**Kick-off: pressure independent control valve**

Installers of fan coils and radiant panels lose hours rebalancing circuits. Every valve that closes shifts the pump pressure on the others. We need one valve per unit that lets the installer set the greatest flow by hand, holds that flow whatever the pump does, and lets an actuator modulate it down to shut. Plan for 100,000 a year.

**Flow**
- Greatest flow can be set anywhere from 30 to 150 l/h.
- At 150 l/h the flow stays within 5% from 20 to 500 kPa across the valve.
- Setting needs no tools and works with the line under pressure, before the actuator goes on. It locks in steps of 5% of full flow or finer, each scale reading has one meaning, and nothing can be unscrewed by mistake.
- The valve can also be shut by hand.

**What it must fit**
- Two G3/4 external threads in line, 65 mm face to face, for flat-gasket unions.
- Existing actuators with an M30 x 1.5 nut. The valve's tip stands 10.4 mm above the end face of the threaded collar when shut. The actuators only push, with 90 N, over 3 mm of travel.

**Duty**
- Water or 50% glycol, -10 to 120 °C.
- PN16, with a shell test at 24 bar.
- It must close against 16 bar with the actuator above.

**Size, without actuator**
- At most 70 mm above the pipe's centreline, 30 mm below it and 50 mm wide.
- At most 0.55 kg, since it hangs on the pipes.

Processes and suppliers are open.

# The design

**Two throttles in series**

A valve opening alone cannot hold a flow, because the flow follows the root of the pressure across it. So I put two throttles in series. The second is the control seat that installer and actuator adjust. The first is a regulator that keeps the pressure across the second constant.

I choose to hold about 12 kPa, which leaves the regulator 8 kPa when only 20 kPa is available. Water at 12 kPa reaches √(2 × 12,000 / 1000) = 4.9 m/s. With an assumed discharge coefficient of 0.68, 150 l/h (41.7 cm³/s) needs 12.5 mm²; I take 12.6 mm².

**Why the axis leans**

Both throttles sit on one axis, with the bodies parted at the regulator's diaphragm. If that axis stood upright at pipe height, the joint would cut through both ports. Leaning it 30° puts the port centres 65 × sin 30° = 32.5 mm apart along the axis: the inlet 14.75 mm below the joint, the outlet 17.75 mm above it. Each body then owns one whole port, and one straight 8 mm drill through the port's mouth reaches each chamber. The price is that the head leans up to 6 mm past the outlet face.

**Holding 12 kPa with 7 N**

A sliding piston is the simple regulator, but its seal rubs on the full diameter. The small seal I need anyway, on a 7 mm tube, drags an estimated 0.3 N or more. Scaled by circumference to 27 mm, that is 1.2 N against a 7 N spring, or about 8% of flow. A rolling diaphragm avoids that.

The diaphragm is EPDM, 0.8 mm thick, folded between a 22.4 mm plate and a 32 mm wall. Its effective diameter is 27.2 mm, and less the 7 mm tube the area is 543 mm². The main spring has a rate of 0.35 N/mm and is compressed from 27.1 to 6.9 mm, giving 7.1 N, or 13 kPa with the regulator nearly shut. The pressure falls as it opens, because the spring relaxes and the fold, by my estimate, takes off another 0.8 N per mm. Doubling the area would halve the effect of drag, but it needs an effective diameter of about 38 mm, which pushes the 41 mm flange past 50 mm.

The diaphragm carries a hollow cone of stainless steel 303, whose lower rim throttles against a rubber seat. At its full 1.5 mm lift the gap is π × 6.95 × 1.5 = 33 mm², well above the control gap. The water rises through the cone's 5.8 mm bore. A flat rim would expose up to 11.5 mm² to inlet pressure, which at 6 bar is 6.9 N, as much as the spring. I dish the rim by 0.2 mm so that it throttles at its outer edge.

With the control seat shut and the outlet drained, the diaphragm can see 16 bar, or 870 N. The cone's collar then lands on the guide after 0.5 mm, so the rubber is spared most of that load. A 1.6 mm drilling brings outlet pressure across the joint to the diaphragm's underside.

**Setting flow by shortening the stroke**

A second adjustable orifice would keep the full stroke at every setting, but it adds a moving sealed part. I shorten the stroke instead. The spindle's collar stops under the stuffing box, which is there anyway to seal the spindle. Screwing the box down lowers the stop; at 0 it presses the cone onto its seat and shuts the valve.

The stroke is 2.25 mm at 100% and 2.7 mm at 120%, inside the actuator's 3 mm. A 3 mm thread pitch makes 2.7 mm into 324°, so each reading has one meaning. A 2.5 mm pitch would need 389° and overlap itself. A snap ring stops the box at 120%, so it cannot be unscrewed under pressure.

The pointer turns the box through a sliding hexagon. Lifted 2 mm, it leaves a ring of 72 teeth; pressed down, it locks in 5° steps, or 1.9% of full flow.

**Closing**

At 16 bar the 6 mm seat pushes back with 45 N, or 55 N if it seals at the outer edge of its bevel, 6.6 mm across. The actuator only pushes, so a return spring lifts the spindle, with 19.5 N when shut. Together they make up to 75 N and leave 15 N for seal drag.

**Making 100,000 a year**

The bodies are hot forged in brass CW617N. Sand castings risk pores at 24 bar, and at this volume the dies are paid for. The dies part on the plane of symmetry, which asks for 3° of draft and blended roots. Sealing bores are then turned from the joint face and the neck's end.

- **Turned from brass C360 bar:** bonnet, stuffing box, control cone, guide, retainer and the small rings. Bores that must run true are cut in one chucking.
- **Stainless steel:** the spindle is headed and ground, the hollow cone turned and ground. The diaphragm plate is drawn from strip, and both springs are coiled from wire.
- **Moulded:** the diaphragm is compression moulded. The rubber seat is vulcanised into its brass carrier. Pointer and scale ring are PA6.
- **Bought:** M4 x 8 low-head screws, dowels, snap rings, the washer, O-rings and the PTFE glide ring.

On test, 24 bar inside the diaphragm's bead groove (19.25 mm radius) gives 2,800 N. That is 700 N per screw, or 80 MPa in M4.

**Assembly**

1. Hold the upper body joint face up, so that the seals lie in sight. Add dowels, sensing O-ring, the diaphragm group and the main spring.
2. Press the seat carrier into the lower body and fit the guide with its seals under a snap ring. Lower this body over the hollow cone and the dowels, and screw it down.
3. Build the bonnet as a cartridge: return spring, spindle, stuffing box, retaining ring, then the control cone pressed on from below. Keep grease off its outer thread, wet that with high-strength thread locker, screw the bonnet into the neck and let it cure before water reaches it.
4. Test the flow, then snap on scale ring and pointer so that they read true. Eleven pegs and the hexagon give 66 positions, 5.5° apart.

**Check against the brief**

The changes that I call for below are not yet in the model: it still has the 27.2 mm diaphragm with its main spring and 41 mm flange, the same glide ring, the 5.5° scale steps, screws with no strength class named, and no thread locker on the bonnet.

- **Flow within 5%: missed once drag counts.** I estimate a mean of about 146 l/h at 20 kPa, 148 at 25 kPa and 155 at 400 kPa, rising a little more by 500, which already uses over 3 of the 5%. Seal drag of 0.3 to 0.7 N adds another 2 to 5% either way. Before release the diaphragm must grow to an effective diameter of about 36 mm, the most a 50 mm flange allows, with a main spring to match, and the flow test must set the middle of the spread to 150 l/h. That cuts the drag's share to between 1 and 3%, and the mean's rise by about a fifth, to some 2.5% either side, because the spring force grows faster than the fold stiffens. The scale's 5.5° steps can add 1% (2.7° of 270°), so the worst case still comes to about 6%. The glide ring must therefore drag less and the scale needs finer steps, and a rig must settle it. The larger diaphragm adds weight and screw load, and the room left beside both union nuts has to be worked out.
- **Range 30 to 150 l/h:** met by calculation, with 20% over-range. At 30 l/h only 0.45 mm of stroke is left for the actuator, so control there is coarse. Whether that is fine enough for the buyer's actuators is still to be asked; if not, low settings need a longer stroke.
- **Steps, single reading, captive parts:** met for the setting, at 1.9%, 324° and with the snap ring. Held by its tightening alone, the bonnet could turn with a stuck actuator nut, and a loose bonnet could scald the installer, so thread locker bonds it into the neck. The threads share 7.1 mm, or about 430 mm². At an assumed 5 N/mm² in hot water that holds 430 × 5 × 9.7 mm = 21 N m, against the 5 N m or so that I expect of a hand on the nut. Whether pliers on a stuck nut can still loosen it, after ageing at 120 °C, is to be tested.
- **Setting by hand under pressure:** to be tested. I estimate 0.25 N m at 16 bar.
- **Shutting by hand:** provided at 0. Tightness of the brass-on-brass seat is to be tested.
- **Ports and 65 mm length:** the sizes are met. Each port has only 5.3 mm of thread, under three pitches, so the hold of the union nuts is to be tested.
- **Actuator:** M30 x 1.5, 10.4 mm and the travel are met. The collar's thread is only 2.6 mm long, and the pointer stands 8.2 mm above the collar, inside the actuator's nut, so each actuator type needs a trial fit.
- **Closing against 16 bar:** up to 75 N of 90 N before seal drag; the drag is to be tested.
- **24 bar shell:** the screws hold by calculation, even at the 120 MPa they see once the larger diaphragm moves the bead groove out to a radius of 23.65 mm, against a yield of 450 MPa in class A2-70, which the order must name. The preload that keeps the joint closed has to be worked out; the bodies are to be tested.
- **Medium:** EPDM suits water and glycol but not mineral oil, so the grease is silicone. CW617N does not resist dezincification as special grades do, so aggressive water is a risk. The buyer has yet to say whether to expect it; if so, the brass parts need a resistant grade such as CW602N. At -10 °C glycol is much thicker, and its effect on the flow has to be measured. Endurance at 120 °C is to be tested.
- **Size:** met as drawn, at 62.4 mm above with the pointer lifted, 25 mm below and 41 mm wide. The larger diaphragm takes the width to 49.8 mm, so the forging's tolerance has to be checked against the 50 mm.
- **Mass:** about 0.45 kg by estimate as drawn, to be weighed with the wider flange.
- **Volume:** the processes suit 100,000 a year; cycle times are to be tested.

One more weak spot: once the rubber has shrunk and inlet pressure has lifted the guide against its snap ring, I expect only about 0.25 mm of the 0.5 mm bite to remain. If an aged regulator no longer shuts on that, the guide must be made shorter.

design.py (build123d, millimetres) builds the pieces and their assembly, and ends with product, the parts list, where each made piece names the folder of its shop programs. Its other words: bodies: what moves as one, the first standing still; joins: how the copies of a body hold; joints: a tree, each at 0 in the pose drawn; after: joints that move first; holds_by: the pair that keeps a setting, or hand, or load; flexible: thin and springy; stops: copies that meet at the end of a range; couples: gears, screws, belts and cables; followers: pushed along until they touch; springs: their two ends; order: each copy with the way it comes from, and how far; show: about six seconds of the product at work; stands: false if it is held, hung or bolted down; mounted: what a wall, door or bench holds; bends: pressed aside as the other moves; limbs: a latch, tab or flap that bends as part of its piece; yearly: how many are made in a year; spec: the ratings, loads, sizes and flows of such a product; turn: leaves its place by turning. Part 1 of 2:

FILE: design.py
"""Pressure independent balancing and control valve, PN16, 30 to 150 l/h.

Water enters the lower body, is throttled between the rubber seat and the hollow cone, rises to the
control seat and leaves by the upper body. Heights run along the neck's axis from the joint of the bodies.
Profiles are corners (radius, height) or (radius, height, fillet).
"""
from functools import cache
from math import cos, hypot, pi, radians, sin, sqrt, tan

from build123d import *

# Both bodies
TILT, NECK_X, LENGTH, PIPE_Z = 30, 3, 65, 25
PORT_D, PORT_PITCH, PORT_CHAMFER = 26.44, 1.814, 1.2  # G3/4 A, ISO 228-1, for a union nut with a flat gasket
PORT_BORE, PORT_DEPTH, PORT_CONE = 18.5, 7, 20
PORT_BOSS_R, PORT_BOSS_L = 14.5, 5.3
FLANGE, FLANGE_END, FLANGE_CORNER = 20.5, 20.3, 4.5  # half widths across and along the pipe
DRAFT, BLEND, SMALL_BLEND, EDGE = 3, 2, 1.5, 0.8
ARM_R, EAR_X, EAR_D, EAR_L = 9.5, -23.5, 7.5, 8
SCREW_D, SCREW_PITCH, SCREW_SQUARE = 4, 0.7, 32
SCREW_L, SCREW_HOLE, SCREW_TAPPED, SPOT_D, SPOT_Z = 8, 4.5, 8.6, 7.7, -3
PASSAGE_D, PASSAGE_Z, PASSAGE_END, SENSE_D, ROOM_R = 8, 15, 4.5, 1.6, 16
DOWEL_D, DOWEL_L, DOWEL_OUT, DOWEL_X, DOWEL_Y, DOWEL_SEAT, DOWEL_HOLE = 2, 5, 2, 11.5, 18, 3.6, 2.3

# Upper body
NECK_R, NECK_Z, OUTLET_ARM_Z, OUTLET_ARM_L = 12.1, 33, 14, 28.5
EAVES_Z, ROOF, HIP = 4.8, 25, 12
PAD_Y, PAD_W, PAD_Z, PAD_DRAFT = 12.8, 14.5, 18.5, 7
BOSS_D, BOSS_AT, DOME_D, DOME_AT = 15.5, (16, 11.5, 15.5), 22.5, (12.5, 0, 12.5)
NECK_THREAD, NECK_PITCH, NECK_TAPPED, NECK_SEAL_D, NECK_SEAL_L = 20, 1, 13.5, 20.2, 4.2
SEAT_D, SEAT_Z, SEAT_BEVEL, CEILING_Z = 6, 10.2, 0.3, 6.5
BEAD_R, BEAD_GROOVE_W, BEAD_GROOVE_H = 18, 2.5, 1.6
SENSE_SEAL_D, SENSE_SEAL_H = 5.6, 0.75
POCKET_D, ROOF_Z, VENT_D, VENT_Y, VENT_H = 16, 3.5, 4, 5.4, 1.2

# Lower body
BOWL_R, BOWL_Z, BOWL_ROUND, INLET_ARM_Z, INLET_ARM_L = 12, -26.8, 11.5, -12.5, 28
FOOT_D, FOOT_X, FOOT_Z, EAR_Z = 14, -6.5, -21, -14.5  # from the middle of the pipe
ROOM_Z, GUIDE_D, GUIDE_Z, INLET_D, INLET_Z = -4.6, 18, -10, 13, -19.2
CARRIER_D, CARRIER_Z, CARRIER_GRIP, WELL_X, WELL_Z, SENSE_L, SENSE_DIP = 11, -23, 3, -11.1, -9.5, 14.8, 35

# Bonnet, from its shoulder
BARREL_D, SPANNER, SPANNER_L = 24, 22, 14
COLLAR_D, COLLAR_PITCH, COLLAR_Z, COLLAR_TOP = 30, 1.5, 18.4, 21  # M30 x 1.5 actuator thread
COLLAR_FLAT, NICK_Z, NICK_W, NICK_DEPTH = 13.7, 19.8, 0.4, 0.25
LIP_D, LIP_H, BONNET_H, CLOSING_HEIGHT = 27, 1, 23.5, 10.4
SPIGOT_L, FLOOR_T, CENTRING_L, RELIEF_D, RELIEF_W = 12, 2.5, 1.8, 17.8, 2.1
PRESET_D, PRESET_PITCH, PRESET_END, PISTON_D, PISTON_TOP = 16, 3, -0.6, 11, -3.6  # Tr16 x 3, greased
THROAT_D, THROAT_L, CATCH_BORE, CATCH_Z = 16.1, 0.8, 17.4, 14.7  # the throat's underside stops the pointer's lift
CLICK_D, CLICK_Z, CLICK_TOP, CLICK_RAMP = 16.7, 16.1, 16.6, 0.5
CIRCLIP_D, CIRCLIP_W, CIRCLIP_T, CIRCLIP_GROOVE = 16.8, 1.75, 1.2, 1.3  # snap ring SB 16, which passes throat and click ridge

# Scale ring and pointer
SCALE_D, TEETH, TOOTH_TIP, TOOTH_ROOT, TOOTH_H, TOOTH_POINT = 25, 72, 11, 11.8, 2.2, 0.5
SCALE_H, SCALE_Z, SCALE_FLOOR, SCALE_BORE = 4.7, 18.5, 2.2, 16.2
SNAPS, SNAP_L, SNAP_CATCH, SNAP_H, SNAP_D, SNAP_W = 3, 8, 0.3, 0.9, 25.8, 1  # the ring's barbs and their groove
PEGS, PEG_D, PEG_L, PEG_HOLE, PEG_R = 11, 2, 1.2, 1.5, 10.6  # with the hexagon they set the scale in steps of 5.5 degrees
KNOB_D, KNOB_H, KNOB_FLAT, KNOB_HEX, ENGRAVED = 19, 11, 7.9, 11, 0.3
SKIRT_R, SKIRT_Z, SKIRT_H, SKIRT_END = 10.8, 0.2, 2.3, -5.9
GRIP_ANGLE, GRIP_R, GRIP_Z, GRIP_H = 105, 8.6, 3.1, 6
FINGER_R, FINGER_T, FINGER_W, ROOT_R, DRIVE_L = 7.9, 0.8, 3.5, 0.2, 2
BARB, BARB_LAND, BARB_L, LIFT = 0.65, 0.6, 1.6, 2
FINGER_ANGLES = range(30, 360, 60)

# Control valve
SPINDLE_D, CROWN_H, CROWN_R, CROWN_EDGE, BOX_NOSE_D = 3, 0.3, 2, 0.5, 8.5
STROKE, MOST_STROKE, RESERVE = 2.25, 2.7, 0.4  # at 100 and 120%; the room left under the stuffing box when shut
GAP_AREA = 12.6  # mm2 at full stroke: 150 l/h at 12 kPa
BOX_L, BOX_PISTON_L, BOX_THREAD_Z, BOX_SHOULDER, BOX_NECK_D = 38, 10.2, 10.9, 18.5, 12  # shut, its thread stays clear of the bonnet's run-out
BOX_HEX, BOX_HEX_Z, BOX_HEX_TOP = 10.9, 26.5, 35.5
BOX_GROOVE_D, BOX_GROOVE_Z, BOX_GROOVE_W = 9.4, 1, 1.4
SPRING_BORE, GLAND_Z, GLAND_D, GLAND_H, GLAND_HOLE = 7.5, 19.4, 7, 3, 3.2
PACKING_D, PACKING_LEAD, PACKING_L = 5.5, 0.8, 3.8
STOP_D, STOP_T, WASHER_T, PIN_D, PIN_L = 5.5, 1.2, 0.5, 2.5, 3.5
CONE_D, CONE_H, CONE_NOSE, CONE_HOLE = 8, 6, 3.4, 5

# Regulator. It is drawn where the water holds it, with the rim at the rubber; dry, its spring lifts it by TRAVEL.
# The diaphragm is moulded in this place, so that its fold works unstrained and the steel spring alone sets the pressure
TRAVEL, BITE = 1.5, 0.5  # the rim sinks into the rubber until the collar stands on the guide
WEB_Z, WEB_T, FOLD_Z, CLAMP_EDGE = 0.7, 0.8, -4.1, 1
TUBE_D, TUBE_BORE, TUBE_HEAD_D, TUBE_HUB_D, TUBE_COLLAR_D, TUBE_COLLAR_T = 7, 5.8, 8, 8.6, 12.5, 1
RIM_BREAK, RIM_DISH = 0.02, 0.2  # dished, so that it throttles at its outer edge and the inlet pressure hardly lifts it
PLATE_D, PLATE_T, PLATE_H, PLATE_BEND = 22.4, 0.8, 4.7, 1.6  # its skirt backs the fold down to the room's floor
RETAINER_D, RETAINER_HUB, RECESS_D, RECESS_H = 15, 11.5, 12.4, 0.7
GUIDE_H, GUIDE_NOSE_D, GUIDE_CLIP_D = 3, 12.6, 18.9  # under a snap ring SB 18
GUIDE_SEAL_D, GUIDE_GROOVE_Z, GUIDE_GROOVE_W = 16.4, 0.8, 1.4
GLIDE_D, GLIDE_L, GLIDE_LEAD = 7.75, 1.9, 0.5  # only this PTFE ring rubs the hollow cone: 0.3 N, 0.6 N at 4 bar
GLIDE_ROOM_D, GLIDE_ROOM_Z, GLIDE_ROOM_L, KEEPER_D, KEEPER_H, KEEPER_MOUTH = 10.4, 2.4, 2, 14, 1.5, 7.3
CARRIER_H, RUBBER_D, RUBBER_T = 5, 9, 2

# Fits, taken on the shaft; seals enter by a cone of 20 degrees, with silicone grease
PRESS, FIRM_PRESS, PLAY, MOULDED_PLAY, LEAD_IN, SEAL_CONE, SEAL_LEAD = 0.02, 0.04, 0.05, 0.2, 0.3, 20, 1.2

# Heights with the pointer at 0: the stuffing box holds the cone on its seat. From there to 120% is less than one turn
FULL_TURN, MOST_TURN = (360 * stroke / PRESET_PITCH for stroke in (STROKE, MOST_STROKE))
FLOOR_Z = NECK_Z - SPIGOT_L + FLOOR_T
BOX_Z = FLOOR_Z + RESERVE
RELIEF_Z = -CENTRING_L - RELIEF_W
CIRCLIP_TOP = BOX_Z - NECK_Z + BOX_SHOULDER + MOST_STROKE + CIRCLIP_T
PRESET_TOP, THROAT_Z = CIRCLIP_TOP - CIRCLIP_GROOVE, SCALE_Z - THROAT_L
GLAND_L = GLAND_H + PACKING_LEAD
PACKING_Z = GLAND_Z + GLAND_L
STOP_Z = BOX_Z + GLAND_Z - STOP_T
SPINDLE_Z, ROD_R = SEAT_Z + CONE_H, (SPINDLE_D - PLAY) / 2
SPINDLE_L = NECK_Z + BONNET_H + CLOSING_HEIGHT - SPINDLE_Z
GUIDE_TOP = GUIDE_Z + GUIDE_H
GLIDE_Z = GUIDE_Z + GLIDE_ROOM_Z + GLIDE_ROOM_L / 2
KNOB_Z = NECK_Z + SCALE_Z + SCALE_FLOOR
BARB_Z = -SCALE_FLOOR - THROAT_L - LIFT
PLATE_Z = WEB_Z - PLATE_T
GUIDE_L = PLATE_Z - TUBE_COLLAR_T - BITE - GUIDE_Z
RUBBER_Z = CARRIER_Z + CARRIER_H - RUBBER_T
TUBE_L, TUBE_TOP = PLATE_Z - CARRIER_Z - CARRIER_H, CEILING_Z - TRAVEL - PLATE_Z - 0.2
TUBE_HUB_H, RETAINER_H = PLATE_T + WEB_T + RECESS_H, CEILING_Z - TRAVEL - WEB_Z - WEB_T
RETURN_SPRING = dict(wire=0.8, outer=6.8, active_coils=11, free_length=31, fitted_length=STOP_Z - WASHER_T - FLOOR_Z)  # 15 to 20 N
MAIN_SPRING = dict(wire=0.75, outer=14.6, active_coils=3, free_length=27.1, fitted_length=PLATE_Z - GUIDE_TOP)  # 7 N: 13 kPa on 543 mm2

# The neck's frame in the product; the pipe and its ends in that frame
VALVE = Pos(NECK_X, 0, PIPE_Z) * Rot(0, -TILT, 0)
PIPE = VALVE.inverse() * Pos(0, 0, PIPE_Z)
OUTLET, INLET = (Plane(PIPE * Plane((side * LENGTH / 2, 0, 0), (0, 0, 1), (side, 0, 0)).location) for side in (-1, 1))
SCREWS = [(x * SCREW_SQUARE / 2, y * SCREW_SQUARE / 2) for x, y in ((-1, -1), (1, -1), (1, 1), (-1, 1))]
DOWELS = [(side * DOWEL_X, -side * DOWEL_Y) for side in (-1, 1)]


def slope(degrees):
    return tan(radians(degrees))


def polar(radius, degrees):
    return radius * cos(radians(degrees)), radius * sin(radians(degrees))


def land(d, z0, z1, first=0, last=0):
    """Corners of a diameter from z0 up to z1 with its chamfers, which are negative in a bore."""
    r = d / 2
    return [(r - first, z0)] * bool(first) + [(r, z0 + abs(first)), (r, z1 - abs(last))] + [(r - last, z1)] * bool(last)


def mouth(d, z, length):
    """The outer corner of the cone that leads a seal into a bore which ends at z."""
    return d / 2 + abs(length) * slope(SEAL_CONE), z + length


# Turned profiles, each from its lower end upward
PORT_INSIDE = [(0, -PORT_DEPTH - PORT_BORE / 2 * slope(PORT_CONE)), *land(PORT_BORE, -PORT_DEPTH, 0)]
PORT_OUTSIDE = land(PORT_D, -PORT_DEPTH, 0, last=PORT_CHAMFER)
UPPER_ROOM = [*land(2 * BEAD_R, 0, WEB_T), (ROOM_R + LEAD_IN, WEB_T), (PLATE_D / 2, ROOF_Z),  # its low roof backs the fold under reverse pressure
              *land(POCKET_D, ROOF_Z, CEILING_Z, -LEAD_IN)]
NECK_INSIDE = [*land(NECK_THREAD - NECK_PITCH, SEAT_Z + SEAT_BEVEL, NECK_Z - NECK_SEAL_L - 0.6),
               *land(NECK_SEAL_D, NECK_Z - NECK_SEAL_L, NECK_Z - SEAL_LEAD), mouth(NECK_SEAL_D, NECK_Z - SEAL_LEAD, SEAL_LEAD)]
LOWER_INSIDE = [*land(CARRIER_D, CARRIER_Z, CARRIER_Z + CARRIER_GRIP), *land(INLET_D, INLET_Z, GUIDE_Z), *land(GUIDE_D, GUIDE_Z, ROOM_Z, last=-LEAD_IN),
                (ROOM_R - 2, ROOM_Z), (ROOM_R, ROOM_Z + 1.4), (ROOM_R, 0, CLAMP_EDGE), (BEAD_R, 0)]
GUIDE_CLIP_GROOVE = [(GUIDE_D / 2, GUIDE_TOP - 2 * LEAD_IN), (GUIDE_D / 2 + LEAD_IN, GUIDE_TOP), *land(GUIDE_CLIP_D, GUIDE_TOP, GUIDE_TOP + CIRCLIP_GROOVE)]
SPIGOT = land(NECK_THREAD, -SPIGOT_L, RELIEF_Z, 0.7)
BARREL = [*land(NECK_SEAL_D - PLAY, -CENTRING_L, 0), *land(BARREL_D, 0, COLLAR_Z - 2.4), (COLLAR_D / 2, COLLAR_Z)]
LIP = [(COLLAR_D / 2, COLLAR_TOP), *land(LIP_D, BONNET_H - LIP_H, BONNET_H, last=0.2)]
BONNET_BORE = [*land(PISTON_D, FLOOR_T - SPIGOT_L, PISTON_TOP), mouth(PISTON_D, PISTON_TOP, SEAL_LEAD),
               *land(PRESET_D - PRESET_PITCH, PISTON_TOP + SEAL_LEAD, PRESET_TOP - 0.8), (THROAT_D / 2, PRESET_TOP)]
CLICK = [(THROAT_D / 2, CIRCLIP_TOP + THROAT_L), *land(CATCH_BORE, CATCH_Z, CLICK_Z - CLICK_RAMP), *land(CLICK_D, CLICK_Z, CLICK_TOP),
         *land(CATCH_BORE, CLICK_TOP + CLICK_RAMP, THROAT_Z), (THROAT_D / 2, THROAT_Z)]
SCALE_SEAT = [*land(THROAT_D, THROAT_Z, SCALE_Z, last=-0.2)[1:], *land(SCALE_D, SCALE_Z, BONNET_H - 0.5), mouth(SCALE_D, BONNET_H - 0.5, 0.5)]
PISTON = land(PISTON_D - 2 * PLAY, 0, BOX_PISTON_L, LEAD_IN)
BOX_THREAD = land(PRESET_D, BOX_THREAD_Z, BOX_SHOULDER, last=0.2)
BOX_NECK = [*land(BOX_NECK_D, BOX_SHOULDER, BOX_HEX_TOP, last=0.8), *land(BOX_NOSE_D, BOX_HEX_TOP, BOX_L, last=LEAD_IN)]
PACKING = [mouth(PACKING_D, PACKING_Z, -PACKING_LEAD), *land(PACKING_D, PACKING_Z, PACKING_Z + PACKING_L)]
BOX_INSIDE = [*land(SPRING_BORE, 0, GLAND_Z), *land(GLAND_D, GLAND_Z, GLAND_Z + GLAND_H), *PACKING,
              *land(SPINDLE_D, PACKING_Z + PACKING_L, BOX_L, last=-0.2)]
SPINDLE_PIN = land(PIN_D + PRESS, -PIN_L, 0, LEAD_IN)
SPINDLE_ROD = [(ROD_R, 0), (ROD_R, SPINDLE_L - CROWN_H, CROWN_EDGE), (ROD_R / 2, SPINDLE_L, CROWN_R), (0, SPINDLE_L)]
SPINDLE_STOP = land(STOP_D, STOP_Z - SPINDLE_Z, STOP_Z - SPINDLE_Z + STOP_T, 0.2, 0.2)
CONE_OUTSIDE = [*((sqrt(SEAT_D ** 2 / 4 - GAP_AREA / pi * lift / STROKE), -lift) for lift in (CONE_NOSE, STROKE, STROKE / 2, STROKE / 10)),
                (SEAT_D / 2 - PLAY / 2, -PLAY / 2), *land(CONE_D, (CONE_D - SEAT_D) / 2, CONE_H, last=LEAD_IN)]
GLAND_OUTSIDE = [*land(GLAND_D + FIRM_PRESS, 0, GLAND_H - 0.8), (GLAND_D / 2 - 0.15, GLAND_H), *land(PACKING_D - 4 * PLAY, GLAND_H, GLAND_L)]
TUBE_SKIRT = [*land(TUBE_D - PLAY, -TUBE_L, -TUBE_COLLAR_T, RIM_BREAK), *land(TUBE_COLLAR_D, -TUBE_COLLAR_T, 0)]
TUBE_HEAD = [*land(TUBE_HUB_D, 0, TUBE_HUB_H), *land(TUBE_HEAD_D + FIRM_PRESS, TUBE_HUB_H, TUBE_TOP, last=LEAD_IN)]
TUBE_INSIDE = land(TUBE_BORE, RIM_DISH - TUBE_L, TUBE_TOP)
RETAINER_OUTSIDE = [*land(RETAINER_D, 0, 1.5, LEAD_IN), *land(RETAINER_HUB, 1.5, RETAINER_H, last=LEAD_IN)]
RETAINER_INSIDE = [*land(RECESS_D, 0, RECESS_H), *land(TUBE_HEAD_D, RECESS_H, RETAINER_H)]
GUIDE_OUTSIDE = [*land(GUIDE_D - PLAY, 0, GUIDE_H, LEAD_IN), *land(GUIDE_NOSE_D, GUIDE_H, GUIDE_L, last=0.8)]
GUIDE_SEATS = [*land(KEEPER_D, 0, KEEPER_H), mouth(GLIDE_ROOM_D, GLIDE_ROOM_Z, KEEPER_H - GLIDE_ROOM_Z),
               *land(GLIDE_ROOM_D, GLIDE_ROOM_Z, GLIDE_ROOM_Z + GLIDE_ROOM_L)]
GUIDE_BORE = land(TUBE_D, GLIDE_ROOM_Z + GLIDE_ROOM_L, GUIDE_L, last=-0.8)
KEEPER_OUTSIDE = [*land(KEEPER_D + PRESS, 0, KEEPER_H, last=LEAD_IN), *land(GLIDE_ROOM_D - 4 * PLAY, KEEPER_H, GLIDE_ROOM_Z)]
CARRIER_OUTSIDE = land(CARRIER_D + PRESS, 0, CARRIER_H, LEAD_IN)  # knurled, and drawn without its crests


def turned(corners, at=Plane.XY):
    """The solid of a closed profile about the z axis of a plane."""
    with BuildPart() as solid:
        with BuildSketch(Plane.XZ) as section:
            Polygon(*[corner[:2] for corner in corners], align=None)
            for r, z, radius in (corner for corner in corners if len(corner) == 3):
                fillet(section.vertices().sort_by_distance((r, z))[0], radius)
        revolve(axis=Axis.Z)
    return at * solid.part


def core(profile, at=Plane.XY):
    """The solid between an open profile and its axis."""
    ends = [(0, z) for r, z in (profile[-1], profile[0]) if r]
    return turned(profile + ends, at)


def ring(bore, outside, z0, z1):
    return turned(land(outside, z0, z1) + land(bore, z0, z1)[::-1])


def blend(body, feature, radius=BLEND):
    """Adds a feature to a forging, with a fillet all round its root."""
    before = body.part
    add(feature)
    fillet(new_edges(before, feature, combined=body.part), radius)


def flange_outline():
    """The flange as the front die forms it, running on past the parting."""
    with BuildSketch() as outline:
        wide = FLANGE_END + 2 * FLANGE * slope(DRAFT)
        Polygon((-FLANGE_END, -FLANGE), (FLANGE_END, -FLANGE), (wide, FLANGE), (-wide, FLANGE), align=None)
        fillet(outline.vertices().group_by(Axis.Y)[0], FLANGE_CORNER)
    return outline.sketch


def across(side, z):
    """The plane of an arm or passage that leaves the neck's axis toward a port."""
    return Plane((0, 0, z), (0, 0, 1), (side, 0, 0))


def arm(side, z, length):
    return turned([(0, 0), (ARM_R, 0), (ARM_R, length, 5), (0, length)], across(side, z))


def port_boss(port):
    back = PORT_BOSS_R / 2
    return turned([(0, 2), (PORT_BOSS_R, 2), (PORT_BOSS_R, -PORT_BOSS_L), (back, -PORT_BOSS_L - back), (0, -PORT_BOSS_L - back)], port)


def ear(z, height):
    """The lug that carries the sensing passage across the joint."""
    with BuildPart() as lug:
        with BuildSketch(Plane.XY.offset(z)):
            with Locations((EAR_X + EAR_L / 2, 0)):
                SlotCenterToCenter(EAR_L, EAR_D)
        extrude(amount=height)
    return lug.part


def machine_port(port):
    add(turned([*PORT_OUTSIDE, (0, 0), (0, PORT_DEPTH), (PORT_BOSS_R + 1, PORT_DEPTH), (PORT_BOSS_R + 1, -PORT_DEPTH)], port), mode=Mode.SUBTRACT)
    add(core(PORT_INSIDE, port), mode=Mode.SUBTRACT)


@cache
def upper_forging():
    """The upper body's forged form, running on past the faces that are machined."""
    with BuildPart() as pads:
        with BuildSketch(Plane.XZ.offset(PAD_Y)):
            with Locations((0, PAD_Z)):
                Rectangle(PAD_W, PAD_Z - 2, align=(Align.CENTER, Align.MAX))
        extrude(amount=-PAD_Y, taper=-PAD_DRAFT)
        fillet(pads.edges().filter_by_position(Axis.Y, -FLANGE, -1), SMALL_BLEND)
        mirror(about=Plane.XZ)
    with BuildPart() as flange:
        extrude(flange_outline(), 30, both=True)
        split(bisect_by=Plane((0, -FLANGE, EAVES_Z), z_dir=(0, -slope(ROOF), 1)), keep=Keep.BOTTOM)
        split(bisect_by=Plane((1 - FLANGE, -FLANGE, EAVES_Z), z_dir=(-slope(HIP), -slope(HIP), 1)), keep=Keep.BOTTOM)
        split(bisect_by=Plane.XY.offset(-4))
        roof, hip = flange.faces().filter_by(lambda face: face.normal_at().Z > 0.5)
        fillet([edge for edge in roof.edges() if edge in hip.edges()], 6)
        walls = flange.faces().filter_by(lambda face: abs(face.normal_at().Z) < 0.1 and face.normal_at().Y < 0.5).edges()
        fillet([edge for edge in flange.faces().filter_by(lambda face: face.normal_at().Z > 0.5).edges() if edge in walls], EDGE)
        split(bisect_by=Plane.XZ)
        mirror(about=Plane.XZ)
    with BuildPart() as dome:  # two blank test plug bosses, square to each other
        x, y, z = BOSS_AT
        with BuildSketch(Plane((x, -y, z), (-1, -sqrt(2), -1), (1, -sqrt(2), 1))):
            Circle(BOSS_D / 2)
        with BuildSketch(Plane(DOME_AT, (-1, 0, -1), (0, -1, 0))):
            Circle(DOME_D / 2)
        with BuildSketch(Plane((x, y, z), (-1, sqrt(2), -1), (-1, -sqrt(2), -1))):
            Circle(BOSS_D / 2)
        loft()
        fillet(dome.faces().filter_by(GeomType.PLANE).edges(), EDGE)
    with BuildPart() as arrows:
        with BuildSketch(Plane(PIPE * Pos(-19.5, -ARM_R - 1, 4.3) * Rot(90, 0, 0))):
            Polygon((0, 0), (2.5, -1.2), (2.5, -0.5), (6.5, -0.5), (6.5, 0.5), (2.5, 0.5), (2.5, 1.2), align=None)
        extrude(amount=-2.2, taper=2 * DRAFT)
        mirror(about=Plane.XZ)
        add(core(land(2 * (ARM_R - ENGRAVED), 0, LENGTH / 2), across(-1, OUTLET_ARM_Z)), mode=Mode.SUBTRACT)
    with BuildPart() as body:
        add(core(land(2 * NECK_R, 1.5, NECK_Z + 3), Plane.XY.rotated((0, 0, 180))))
        blend(body, arm(-1, OUTLET_ARM_Z, OUTLET_ARM_L))
        blend(body, pads.part)
        blend(body, flange.part)
        blend(body, ear(-4, 14))
        blend(body, port_boss(OUTLET))
        blend(body, dome.part, SMALL_BLEND)
        add(arrows.part, mode=Mode.SUBTRACT)
    return body.part


@cache
def lower_forging():
    """The lower body's forged form, running on past the faces that are machined."""
    with BuildPart() as lug:
        add(ear(4, -20))
        split(bisect_by=Plane(PIPE).offset(EAR_Z))
        fillet(lug.faces().filter_by(Plane(PIPE)).edges(), 3)
    with BuildPart() as body:
        extrude(flange_outline(), 30, both=True)
        split(bisect_by=Plane.XZ)
        mirror(about=Plane.XZ)
        fillet(body.edges().filter_by(Axis.Z).filter_by_position(Axis.Y, -1, 1), 20)
        underside = [(30, -2.9), (19, -3.5, 3), (BOWL_R, -8.5, 3)]
        bowl = [(0, 10), (30, 10), *underside, (BOWL_R, BOWL_Z, BOWL_ROUND), (0, BOWL_Z)]
        add(turned(bowl, Plane.XY.rotated((0, 0, 90))), mode=Mode.INTERSECT)
        rim = body.edges().filter_by_position(Axis.Z, -4, -2)
        fillet([edge for edge in rim if all(hypot(v.X, v.Y) > FLANGE_END for v in edge.vertices())], EDGE)
        blend(body, turned([(0, FOOT_Z), (FOOT_D / 2, FOOT_Z + 0.4, 1), (FOOT_D / 2, -6), (0, -6)], Plane(PIPE * Pos(FOOT_X, 0, 0))))
        blend(body, lug.part)
        blend(body, arm(1, INLET_ARM_Z, INLET_ARM_L))
        blend(body, port_boss(INLET), SMALL_BLEND)
    return body.part


def make_upper_body():
    with BuildPart() as body:
        add(upper_forging())
        split(bisect_by=Plane.XY)
        split(bisect_by=Plane.XY.offset(NECK_Z), keep=Keep.BOTTOM)
        machine_port(OUTLET)
        add(core(UPPER_ROOM + land(SEAT_D, CEILING_Z, SEAT_Z + SEAT_BEVEL, last=-SEAT_BEVEL) + NECK_INSIDE), mode=Mode.SUBTRACT)
        add(core(land(NECK_THREAD, NECK_Z - NECK_TAPPED, NECK_Z)), mode=Mode.SUBTRACT)
        add(core(land(PASSAGE_D, PASSAGE_END, LENGTH / 2), across(-1, PASSAGE_Z)), mode=Mode.SUBTRACT)
        add(ring(2 * BEAD_R - BEAD_GROOVE_W, 2 * BEAD_R + BEAD_GROOVE_W, 0, BEAD_GROOVE_H), mode=Mode.SUBTRACT)
        with Locations(Plane((EAR_X, 0, 0), z_dir=(0, 0, -1))):
            CounterBoreHole(SENSE_D / 2, SENSE_SEAL_D / 2, SENSE_SEAL_H, PASSAGE_Z)
        with Locations((0, VENT_Y, CEILING_Z), (0, -VENT_Y, CEILING_Z)):  # they let the water past the retainer at its stop
            Cylinder(VENT_D / 2, 2 * VENT_H, mode=Mode.SUBTRACT)
        with Locations(*SCREWS):
            Hole(SCREW_D / 2, SCREW_TAPPED)
        with Locations(*DOWELS):
            Hole(DOWEL_D / 2, DOWEL_SEAT)
    return body.part


def make_lower_body():
    with BuildPart() as body:
        add(lower_forging())
        split(bisect_by=Plane.XY, keep=Keep.BOTTOM)
        machine_port(INLET)
        add(core(LOWER_INSIDE + [(BEAD_R, 1)]), mode=Mode.SUBTRACT)
        add(core(GUIDE_CLIP_GROOVE), mode=Mode.SUBTRACT)
        add(core(land(PASSAGE_D, PASSAGE_END, LENGTH / 2), across(1, -PASSAGE_Z)), mode=Mode.SUBTRACT)
        with Locations(*DOWELS):
            Hole(DOWEL_D / 2 + PLAY, DOWEL_HOLE)
        with Locations((WELL_X, 0)):  # under the plate, clear of the fold
            Hole(SENSE_D / 2, -WELL_Z)
        with Locations(Plane((EAR_X, 0, 0), z_dir=(-1, 0, slope(SENSE_DIP)))):  # outlet pressure to the spring side of the diaphragm
            Hole(SENSE_D / 2, SENSE_L)
        with Locations(*[Plane((x, y, SPOT_Z), z_dir=(0, 0, -1)) for x, y in SCREWS]):
            Hole(SCREW_HOLE / 2, -SPOT_Z)
            Cylinder(SPOT_D / 2, 3, align=(Align.CENTER, Align.CENTER, Align.MIN), mode=Mode.SUBTRACT)
    return body.part


def make_bonnet():
    with BuildPart() as bonnet:
        add(core(SPIGOT + land(RELIEF_D, RELIEF_Z, -CENTRING_L) + BARREL + LIP))
        add(core(BONNET_BORE + CLICK + SCALE_SEAT), mode=Mode.SUBTRACT)
        add(core(land(PRESET_D, PRESET_END, PRESET_TOP)), mode=Mode.SUBTRACT)
        add(core(land(CIRCLIP_D, PRESET_TOP, CIRCLIP_TOP)), mode=Mode.SUBTRACT)
        add(core(land(SNAP_D, SCALE_Z, SCALE_Z + SNAP_W)), mode=Mode.SUBTRACT)
        Hole(SPINDLE_D / 2)  # guides the spindle close to the cone
        with BuildSketch():
            Circle(COLLAR_D / 2)
            RegularPolygon(SPANNER / 2, 6, major_radius=False, rotation=30, mode=Mode.SUBTRACT)
        extrude(amount=SPANNER_L, mode=Mode.SUBTRACT)
        outward = (Align.MIN, Align.CENTER, Align.MIN)
        with PolarLocations(COLLAR_FLAT, 3, 60):
            Box(3, COLLAR_D, BONNET_H, align=outward, mode=Mode.SUBTRACT)
            with Locations((-NICK_DEPTH, 0, NICK_Z)):
                Box(3, COLLAR_D, NICK_W, align=outward, mode=Mode.SUBTRACT)
        with Locations((0, 0, SCALE_Z)), PolarLocations(PEG_R, PEGS):
            Hole(PEG_D / 2, PEG_HOLE)
    return bonnet.part


def make_stuffing_box():
    with BuildPart() as box:
        add(turned(PISTON + BOX_THREAD + BOX_NECK + BOX_INSIDE[::-1]))
        add(ring(BOX_GROOVE_D, PISTON_D, BOX_GROOVE_Z, BOX_GROOVE_Z + BOX_GROOVE_W), mode=Mode.SUBTRACT)
        with BuildSketch(Plane.XY.offset(BOX_HEX_Z)):
            Circle(PRESET_D / 2)
            RegularPolygon(BOX_HEX / 2, 6, major_radius=False, rotation=30, mode=Mode.SUBTRACT)
        extrude(amount=BOX_L, mode=Mode.SUBTRACT)
    return box.part


def make_gland_ring():
    with BuildPart() as gland:
        add(core(GLAND_OUTSIDE))
        Hole(GLAND_HOLE / 2)
    return gland.part


def make_spindle():
    with BuildPart() as spindle:
        add(core(SPINDLE_PIN + SPINDLE_ROD))
        add(core(SPINDLE_STOP))  # the open stop, by which the stuffing box also presses the cone shut
    return spindle.part


def make_control_cone():
    """Its nose opens the ring gap in the seat in proportion to the lift."""
    with BuildPart() as cone:
        add(core(CONE_OUTSIDE))
        with Locations((0, 0, CONE_H)):
            CounterSinkHole(PIN_D / 2, PIN_D / 2 + 2 * PLAY, CONE_HOLE, 90)
    return cone.part


def make_scale_ring():
    outside, tick = (SCALE_D - MOULDED_PLAY) / 2, FULL_TURN / 10
    ticks, tooth_top = round(MOST_TURN / tick) + 1, SCALE_FLOOR + TOOTH_H
    with BuildPart() as barbs:  # the ring bends between them as they snap into the collar; the pointer does not pull on them
        add(core([(outside - 2 * PLAY, 0), *land(SCALE_D + 2 * SNAP_CATCH, SNAP_H - 0.2, SNAP_H)]))
        with PolarLocations(SCALE_D / 2, SNAPS):
            Box(3, SNAP_L, SCALE_H, mode=Mode.INTERSECT)
    with BuildPart() as scale_ring:
        add(turned([(outside - PLAY, 0), (outside, SNAP_H), (outside - PLAY, SCALE_H), *land(SCALE_BORE, 0, SCALE_H)[::-1]]))
        add(barbs.part)
        with BuildSketch(Plane.XY.offset(SCALE_FLOOR)):
            Polygon(*[polar((TOOTH_ROOT, TOOTH_TIP)[k % 2], k * 180 / TEETH) for k in range(2 * TEETH)], align=None)
        extrude(amount=TOOTH_H, mode=Mode.SUBTRACT)
        add(core([(TOOTH_TIP - PLAY, tooth_top - TOOTH_POINT), *land(2 * (TOOTH_ROOT + PLAY), tooth_top, SCALE_H)]), mode=Mode.SUBTRACT)
        with BuildSketch(Plane.XY.offset(SCALE_FLOOR)):  # a tick for each tenth from shut to 120%, bold at 0 and 100
            with PolarLocations(TOOTH_TIP - 1.2, ticks, 180, ticks * tick):
                Rectangle(1.8, 0.4)
            with PolarLocations(TOOTH_TIP - 1.2, 2, 180, 2 * FULL_TURN):
                Rectangle(1.8, 0.9)
        extrude(amount=-ENGRAVED, mode=Mode.SUBTRACT)
        with Locations((0, 0, -PEG_L / 2)), PolarLocations(PEG_R, PEGS):  # they key it to the bonnet
            Cylinder((PEG_D - MOULDED_PLAY) / 2, PEG_L)
    return scale_ring.part


def make_pointer():
    finger_in = FINGER_R - FINGER_T
    finger = [(finger_in - LEAD_IN, 1), (finger_in - LEAD_IN, 0), (finger_in, 0, ROOT_R), (finger_in, BARB_Z - BARB_L), (FINGER_R, BARB_Z - BARB_L),
              *land(2 * (FINGER_R + BARB), BARB_Z - BARB_LAND, BARB_Z),
              (FINGER_R, BARB_Z), (FINGER_R, 0, ROOT_R), (FINGER_R + LEAD_IN, 0), (FINGER_R + LEAD_IN, 1)]
    skirt_top = SKIRT_Z + SKIRT_H
    skirt = [(KNOB_FLAT, SKIRT_Z), (SKIRT_R, SKIRT_Z), (SKIRT_R, skirt_top, 0.3), (SKIRT_R - 0.9, skirt_top, ROOT_R),
             (SKIRT_R - 0.9, GRIP_Z, 0.3), (KNOB_FLAT, GRIP_Z)]
    with BuildPart() as fingers:  # they click past the bonnet's ridge and stop under its throat
        add(turned(finger))
        with BuildSketch():
            for angle in FINGER_ANGLES:
                Rectangle(KNOB_D, FINGER_W, angle, align=(Align.MIN, Align.CENTER))
        extrude(amount=KNOB_H, both=True, mode=Mode.INTERSECT)
    with BuildPart() as tooth:  # its lower end is pointed, and finds the nearest gap
        for x, z in ((-0.7, 0), (0, TOOTH_POINT), (0, SKIRT_H)):
            with BuildSketch(Plane((x, 0, z))):
                Polygon((0, 0), (-1.2, 0.7), (-1.2, -0.7), align=None)
        loft(ruled=True)
    with BuildPart() as teeth:
        with Locations((0, 0, SKIRT_Z)), PolarLocations(TOOTH_ROOT - 0.2, 3, 90, 45):
            add(tooth.part)
        mirror(about=Plane.XZ)
    with BuildPart() as pointer:
        add(turned(skirt))
        split(bisect_by=Plane.YZ.offset(SKIRT_END))
        add(fingers.part)
        add(core([(GRIP_R, 0), (KNOB_D / 2, GRIP_Z + 0.4, 5), (KNOB_D / 2, KNOB_H, 0.4), (0, KNOB_H)]))
        for side in (-1, 1):
            split(bisect_by=Plane((-KNOB_FLAT, 0, 0), z_dir=(1, side * slope(1), 0)))
            with BuildSketch(Plane.XZ.rotated((0, 0, side * GRIP_ANGLE))) as hollow:
                with Locations((GRIP_R, GRIP_Z)):
                    Rectangle(4, GRIP_H, align=Align.MIN)
                fillet(hollow.vertices().sort_by_distance((0, KNOB_H))[0], 3)
            extrude(amount=KNOB_D / 2, both=True, mode=Mode.SUBTRACT)
        add(teeth.part)
        with BuildSketch():  # index rib
            with Locations((-KNOB_FLAT, 0)):
                SlotOverall(1.4, 0.7)
        extrude(amount=KNOB_H - ENGRAVED)
        with BuildSketch(Plane.XY.offset(DRIVE_L)) as socket:  # its waist drives the stuffing box with 0.1 of play
            RegularPolygon(KNOB_HEX / 2, 6, major_radius=False, rotation=30)
        extrude(amount=-DRIVE_L, taper=-0.6, mode=Mode.SUBTRACT)
        extrude(socket.sketch, KNOB_H, taper=-0.6, mode=Mode.SUBTRACT)
        with BuildSketch():  # cored for even walls
            with PolarLocations((KNOB_HEX + KNOB_D) / 4, 3, -60, 180):
                RectangleRounded(1.4, 3.2, 0.5)
        extrude(amount=KNOB_H - 2, taper=1, mode=Mode.SUBTRACT)
        with BuildSketch(Plane.XY.offset(KNOB_H)):  # arrows toward more and less flow, and the index line
            with BuildLine():
                outer, inner = CenterArc((0, 0), 8.2, 140, -26), CenterArc((0, 0), 7.4, 140, -26)
                Polyline(outer @ 1, polar(8.6, 114), polar(7.8, 101), polar(7, 114), inner @ 1)
                Line(inner @ 0, outer @ 0)
            make_face()
            with Locations((0, 8)):
                Rectangle(0.45, 1.8)
            mirror(about=Plane.XZ)
            with Locations((0, -8)):
                Rectangle(1.8, 0.45)
            with Locations((1.2 - KNOB_FLAT, 0)):
                Rectangle(1.8, 0.3)
        extrude(amount=ENGRAVED, dir=(0, 0, -1), mode=Mode.SUBTRACT)
    return pointer.part


def make_hollow_cone():
    return turned(TUBE_SKIRT + TUBE_HEAD + TUBE_INSIDE[::-1])


def make_diaphragm_plate():
    with BuildPart() as plate:
        Cylinder(PLATE_D / 2, PLATE_H, align=(Align.CENTER, Align.CENTER, Align.MAX))
        fillet(plate.edges().sort_by(Axis.Z)[-1], PLATE_BEND + PLATE_T)
        offset(amount=-PLATE_T, openings=plate.faces().sort_by(Axis.Z)[0])
        Hole(TUBE_HUB_D / 2 + 2 * PLAY)
    return plate.part


def make_diaphragm():
    """A rolling fold between two beads, which are drawn free and squeezed by a fifth."""
    t, hub, rim, fold, lip = WEB_T, TUBE_HUB_D / 2, PLATE_D / 2, FOLD_Z, 0.5
    bend, roll = PLATE_BEND + PLATE_T, (ROOM_R - rim) / 2 - 0.1
    bead_in, bead_out, bead_top, hub_top = BEAD_R - 0.75, BEAD_R + 0.75, BEAD_GROOVE_H / 0.8, WEB_Z + (t + RECESS_H) / 0.8
    under = [(hub, WEB_Z), (rim, WEB_Z, bend), (rim, fold, roll), (ROOM_R, fold, roll), (ROOM_R, 0, CLAMP_EDGE), (bead_out, 0)]
    outer_bead = [(bead_out, bead_top, lip), (bead_in, bead_top, lip), (bead_in, t)]
    over = [(ROOM_R - t, t, CLAMP_EDGE + t), (ROOM_R - t, fold + t, roll - t), (rim + t, fold + t, roll - t), (rim + t, WEB_Z + t, bend + t)]
    inner_bead = [(hub + 1.2, WEB_Z + t), (hub + 1.2, hub_top, lip), (hub, hub_top, lip)]
    return turned(under + outer_bead + over + inner_bead)


def make_retainer():
    return turned(RETAINER_OUTSIDE + RETAINER_INSIDE[::-1])


def make_guide():
    with BuildPart() as guide:
        add(turned(GUIDE_OUTSIDE + (GUIDE_SEATS + GUIDE_BORE)[::-1]))
        add(ring(GUIDE_SEAL_D, GUIDE_D, GUIDE_GROOVE_Z, GUIDE_GROOVE_Z + GUIDE_GROOVE_W), mode=Mode.SUBTRACT)
    return guide.part


def make_seal_keeper():
    """Shuts the glide ring into the guide, and is the hollow cone's lower bearing."""
    with BuildPart() as keeper:
        add(core(KEEPER_OUTSIDE))
        with Locations((0, 0, GLIDE_ROOM_Z)):
            CounterSinkHole(TUBE_D / 2, KEEPER_MOUTH / 2, counter_sink_angle=90)
    return keeper.part


def make_glide_ring():
    """Its cones lead the hollow cone's rim in, which so never meets the O-ring behind it."""
    bore, end = TUBE_D - PLAY, GLIDE_L / 2 - GLIDE_LEAD
    inside = [mouth(bore, -end, -GLIDE_LEAD), *land(bore, -end, end), mouth(bore, end, GLIDE_LEAD)]
    return turned(land(GLIDE_D, -GLIDE_L / 2, GLIDE_L / 2) + inside[::-1])


def make_seat_carrier():
    with BuildPart() as carrier:
        add(core(CARRIER_OUTSIDE))
        with Locations((0, 0, CARRIER_H)):
            Hole(RUBBER_D / 2, RUBBER_T)
    return carrier.part


def make_rubber_seat():
    return core(land(RUBBER_D, 0, RUBBER_T))


def spring(wire, outer, fitted_length, **_):
    return ring(outer - 2 * wire, outer, 0, fitted_length)


def make_main_spring():
    return spring(**MAIN_SPRING)


def make_return_spring():
    return spring(**RETURN_SPRING)


def make_body_screw():
    """DIN 7984, low head."""
    head_d, head_h, key = 7, 2.8, 2.5
    with BuildPart() as screw:
        add(core([*land(SCREW_D, -SCREW_L, 0, 0.4), (head_d / 2, 0), (head_d / 2, head_h, 0.4), (0, head_h)]))
        with BuildSketch(Plane.XY.offset(head_h)):
            RegularPolygon(key / 2, 6, major_radius=False)
        extrude(amount=-2.3, mode=Mode.SUBTRACT)
    return screw.part


def make_snap_ring(groove):
    with BuildPart() as clip:  # without its slanted ends
        add(ring(groove - 2 * CIRCLIP_W, groove, 0, CIRCLIP_T))
        Box(groove, 5, CIRCLIP_T, align=(Align.MIN, Align.CENTER, Align.MIN), mode=Mode.SUBTRACT)
    return clip.part


def make_o_ring(bore, cord):
    with BuildPart() as seal:  # drawn as sold, before it is squeezed
        Torus((bore + cord) / 2, cord / 2)
    return seal.part


def at(z, x=0, y=0):
    return VALVE * Pos(x, y, z)


def point(z, x=0, y=0):
    return list(at(z, x, y).position)

if __name__ == "__main__":
    body_screw, spindle_seal = make_body_screw(), make_o_ring(2.8, 1.5)
    dowel = core(land(DOWEL_D, 0, DOWEL_L, 0.2, 0.2))
    assembly = Compound(children=[
        at(0) * make_lower_body(),  # Lower body-1
        at(0) * make_upper_body(),  # Upper body-1
        *[at(SPOT_Z, x, y) * Rot(180, 0, 0) * body_screw for x, y in SCREWS],  # Body screw
        *[at(-DOWEL_OUT, x, y) * dowel for x, y in DOWELS],  # Dowel
        at(CARRIER_Z) * make_seat_carrier(),  # Seat carrier-1
        at(RUBBER_Z) * make_rubber_seat(),  # Rubber seat-1
        at(GUIDE_Z) * make_guide(),  # Guide-1
        at(GLIDE_Z) * make_glide_ring(),  # Glide ring-1
        at(GLIDE_Z) * make_o_ring(7.5, 1.5),  # Guide O-ring-1
        at(GUIDE_Z) * make_seal_keeper(),  # Seal keeper-1
        at(GUIDE_Z + GUIDE_GROOVE_Z + GUIDE_GROOVE_W / 2) * make_o_ring(16, 1),  # Bowl O-ring-1
        at(GUIDE_TOP) * make_snap_ring(GUIDE_CLIP_D),  # Guide snap ring-1
        at(GUIDE_TOP) * make_main_spring(),  # Main spring-1
        at(PLATE_Z) * make_hollow_cone(),  # Hollow cone-1
        at(WEB_Z) * make_diaphragm_plate(),  # Diaphragm plate-1
        at(0) * make_diaphragm(),  # Diaphragm-1
        at(WEB_Z + WEB_T) * make_retainer(),  # Retainer-1
        at(SENSE_SEAL_H / 2, EAR_X) * make_o_ring(3.5, 1),  # Sensing O-ring-1
        at(NECK_Z) * make_bonnet(),  # Bonnet-1
        at(NECK_Z + RELIEF_Z + RELIEF_W / 2) * make_o_ring(17.5, 1.5),  # Bonnet O-ring-1
        at(BOX_Z) * make_stuffing_box(),  # Stuffing box-1
        at(BOX_Z + BOX_GROOVE_Z + BOX_GROOVE_W / 2) * make_o_ring(9, 1),  # Box O-ring-1
        *[at(BOX_Z + PACKING_Z + PACKING_L * share) * spindle_seal for share in (0.25, 0.75)],  # Spindle O-ring
        at(BOX_Z + GLAND_Z) * make_gland_ring(),  # Gland ring-1
        at(NECK_Z + CIRCLIP_TOP - CIRCLIP_T) * make_snap_ring(CIRCLIP_D),  # Retaining ring-1
        at(SPINDLE_Z) * make_spindle(),  # Spindle-1
        at(STOP_Z - WASHER_T) * ring(3.2, 7, 0, WASHER_T),  # Washer-1
        at(FLOOR_Z) * make_return_spring(),  # Return spring-1
        at(SEAT_Z) * make_control_cone(),  # Control cone-1
        at(NECK_Z + SCALE_Z) * make_scale_ring(),  # Scale ring-1
        at(KNOB_Z) * make_pointer(),  # Pointer-1
    ])

UP, DOWN = list(Plane(VALVE).z_dir), list(-Plane(VALVE).z_dir)
FINGERS = {f"finger {k}": polar(FINGER_R - FINGER_T / 2, angle) for k, angle in enumerate(FINGER_ANGLES, 1)}
OPEN = {"pointer.turn": FULL_TURN, "regulator": TRAVEL}
FORGED = {"material": "brass CW617N", "finish": "brass"}
BRASS = {"material": "brass C360", "finish": "brass"}
STAINLESS_BAR = {"material": "stainless steel 303", "finish": "stainless steel"}
STAINLESS = {"material": "stainless steel 304", "finish": "stainless steel"}
EPDM = {"material": "rubber EPDM", "finish": "black rubber"}


def thread(male, d, pitch, z0, z1, plane=Plane.XY):
    start, end = (list(plane.from_local_coords((0, 0, z))) for z in (z0, z1))
    return {"male": male, "d": d, "pitch": pitch, "from": start, "to": end}


def put(*copies, way=UP, travel=60):
    return {"put": list(copies), "from": way, "travel": travel}


def group(name, first, *steps):
    return {"group": name, "steps": [{"put": [first]}, *steps]}


product = {
    "name": "Pressure independent control valve",
    "yearly": 100000,
    "pieces": {
        "Lower body": {"folder": "lower_body", **FORGED, "threads": [thread(True, PORT_D, PORT_PITCH, 0, -PORT_BOSS_L, INLET)]},
        "Upper body": {"folder": "upper_body", **FORGED, "threads": [
            thread(True, PORT_D, PORT_PITCH, 0, -PORT_BOSS_L, OUTLET),
            thread(False, NECK_THREAD, NECK_PITCH, NECK_Z - NECK_SEAL_L, NECK_Z - NECK_TAPPED),
            *[thread(False, SCREW_D, SCREW_PITCH, 0, SCREW_TAPPED, Plane((x, y, 0))) for x, y in SCREWS]]},
        "Bonnet": {"folder": "bonnet", **BRASS, "threads": [
            thread(True, NECK_THREAD, NECK_PITCH, RELIEF_Z, -SPIGOT_L),
            thread(True, COLLAR_D, COLLAR_PITCH, COLLAR_TOP, COLLAR_Z),
            thread(False, PRESET_D, PRESET_PITCH, PRESET_TOP, PRESET_END)]},
        "Stuffing box": {"folder": "stuffing_box", **BRASS, "threads": [thread(True, PRESET_D, PRESET_PITCH, BOX_THREAD_Z, BOX_SHOULDER)]},
        "Gland ring": {"folder": "gland_ring", **BRASS},
        "Control cone": {"folder": "control_cone", **BRASS},
        "Guide": {"folder": "guide", **BRASS},
        "Seal keeper": {"folder": "seal_keeper", **BRASS},
        "Retainer": {"folder": "retainer", **BRASS},
        "Seat carrier": {"folder": "seat_carrier", **BRASS},
        "Spindle": {"folder": "spindle", **STAINLESS},
        "Hollow cone": {"folder": "hollow_cone", **STAINLESS_BAR},
        "Diaphragm plate": {"folder": "diaphragm_plate", **STAINLESS},
        "Main spring": {"folder": "main_spring", **STAINLESS},
        "Return spring": {"folder": "return_spring", **STAINLESS},
        "Diaphragm": {"folder": "diaphragm", **EPDM},  # 50 Shore A
        "Rubber seat": {"folder": "rubber_seat", **EPDM},
        "Scale ring": {"folder": "scale_ring", "material": "PA6", "finish": "#dde2e2 plastic"},  # both mouldings are of a heat-stabilised grade
        "Pointer": {"folder": "pointer", "material": "PA6", "finish": "#14872a plastic"},
        "Body screw": {"bought": "low head cap screw DIN 7984 M4x8 A2, precoated with thread locker", **STAINLESS,
                       "threads": [thread(True, SCREW_D, SCREW_PITCH, 0, -SCREW_L)]},
        "Retaining ring": {"bought": "snap ring for bores SB 16, stainless", **STAINLESS, "flexible": True},
        "Guide snap ring": {"bought": "snap ring for bores SB 18, stainless", **STAINLESS, "flexible": True},
        "Dowel": {"bought": "ISO2338 2x5", **STAINLESS},
        "Washer": {"bought": "ISO7089 M3", **STAINLESS},
        "Glide ring": {"bought": "PTFE glide ring for a 7 mm rod, 7.75 x 1.9", "material": "PTFE", "finish": "white plastic"},
        "Guide O-ring": {"bought": "ORING 7.5x1.5", **EPDM},  # 50 Shore A; it stands still, and presses the glide ring on
        "Bowl O-ring": {"bought": "ORING 16x1", **EPDM},
        "Sensing O-ring": {"bought": "ORING 3.5x1", **EPDM},
        "Bonnet O-ring": {"bought": "ORING 17.5x1.5", **EPDM},
        "Box O-ring": {"bought": "ORING 9x1", **EPDM},
        "Spindle O-ring": {"bought": "ORING 2.8x1.5", **EPDM},
    },
    "bodies": {
        "frame": ["Lower body-1"],
        "pointer": ["Pointer-1"],
        "box": ["Stuffing box-1", "Gland ring-1", "Box O-ring-1", "Spindle O-ring-1", "Spindle O-ring-2"],
        "spindle": ["Spindle-1", "Washer-1", "Control cone-1"],
        "regulator": ["Hollow cone-1", "Diaphragm plate-1", "Retainer-1"],
    },
    "joins": [
        ["Dowel-1", "Upper body-1", "press"],
        ["Dowel-2", "Upper body-1", "press"],
        ["Seal keeper-1", "Guide-1", "press"],
        ["Seat carrier-1", "Lower body-1", "press"],
        ["Rubber seat-1", "Seat carrier-1", "overmould"],  # vulcanised onto the primed brass
        ["Guide snap ring-1", "Lower body-1", "snap"],
        ["Retainer-1", "Hollow cone-1", "press"],
        ["Gland ring-1", "Stuffing box-1", "press"],
        ["Control cone-1", "Spindle-1", "press"],
        ["Scale ring-1", "Bonnet-1", "snap"],
        ["Retaining ring-1", "Bonnet-1", "snap"],
    ],
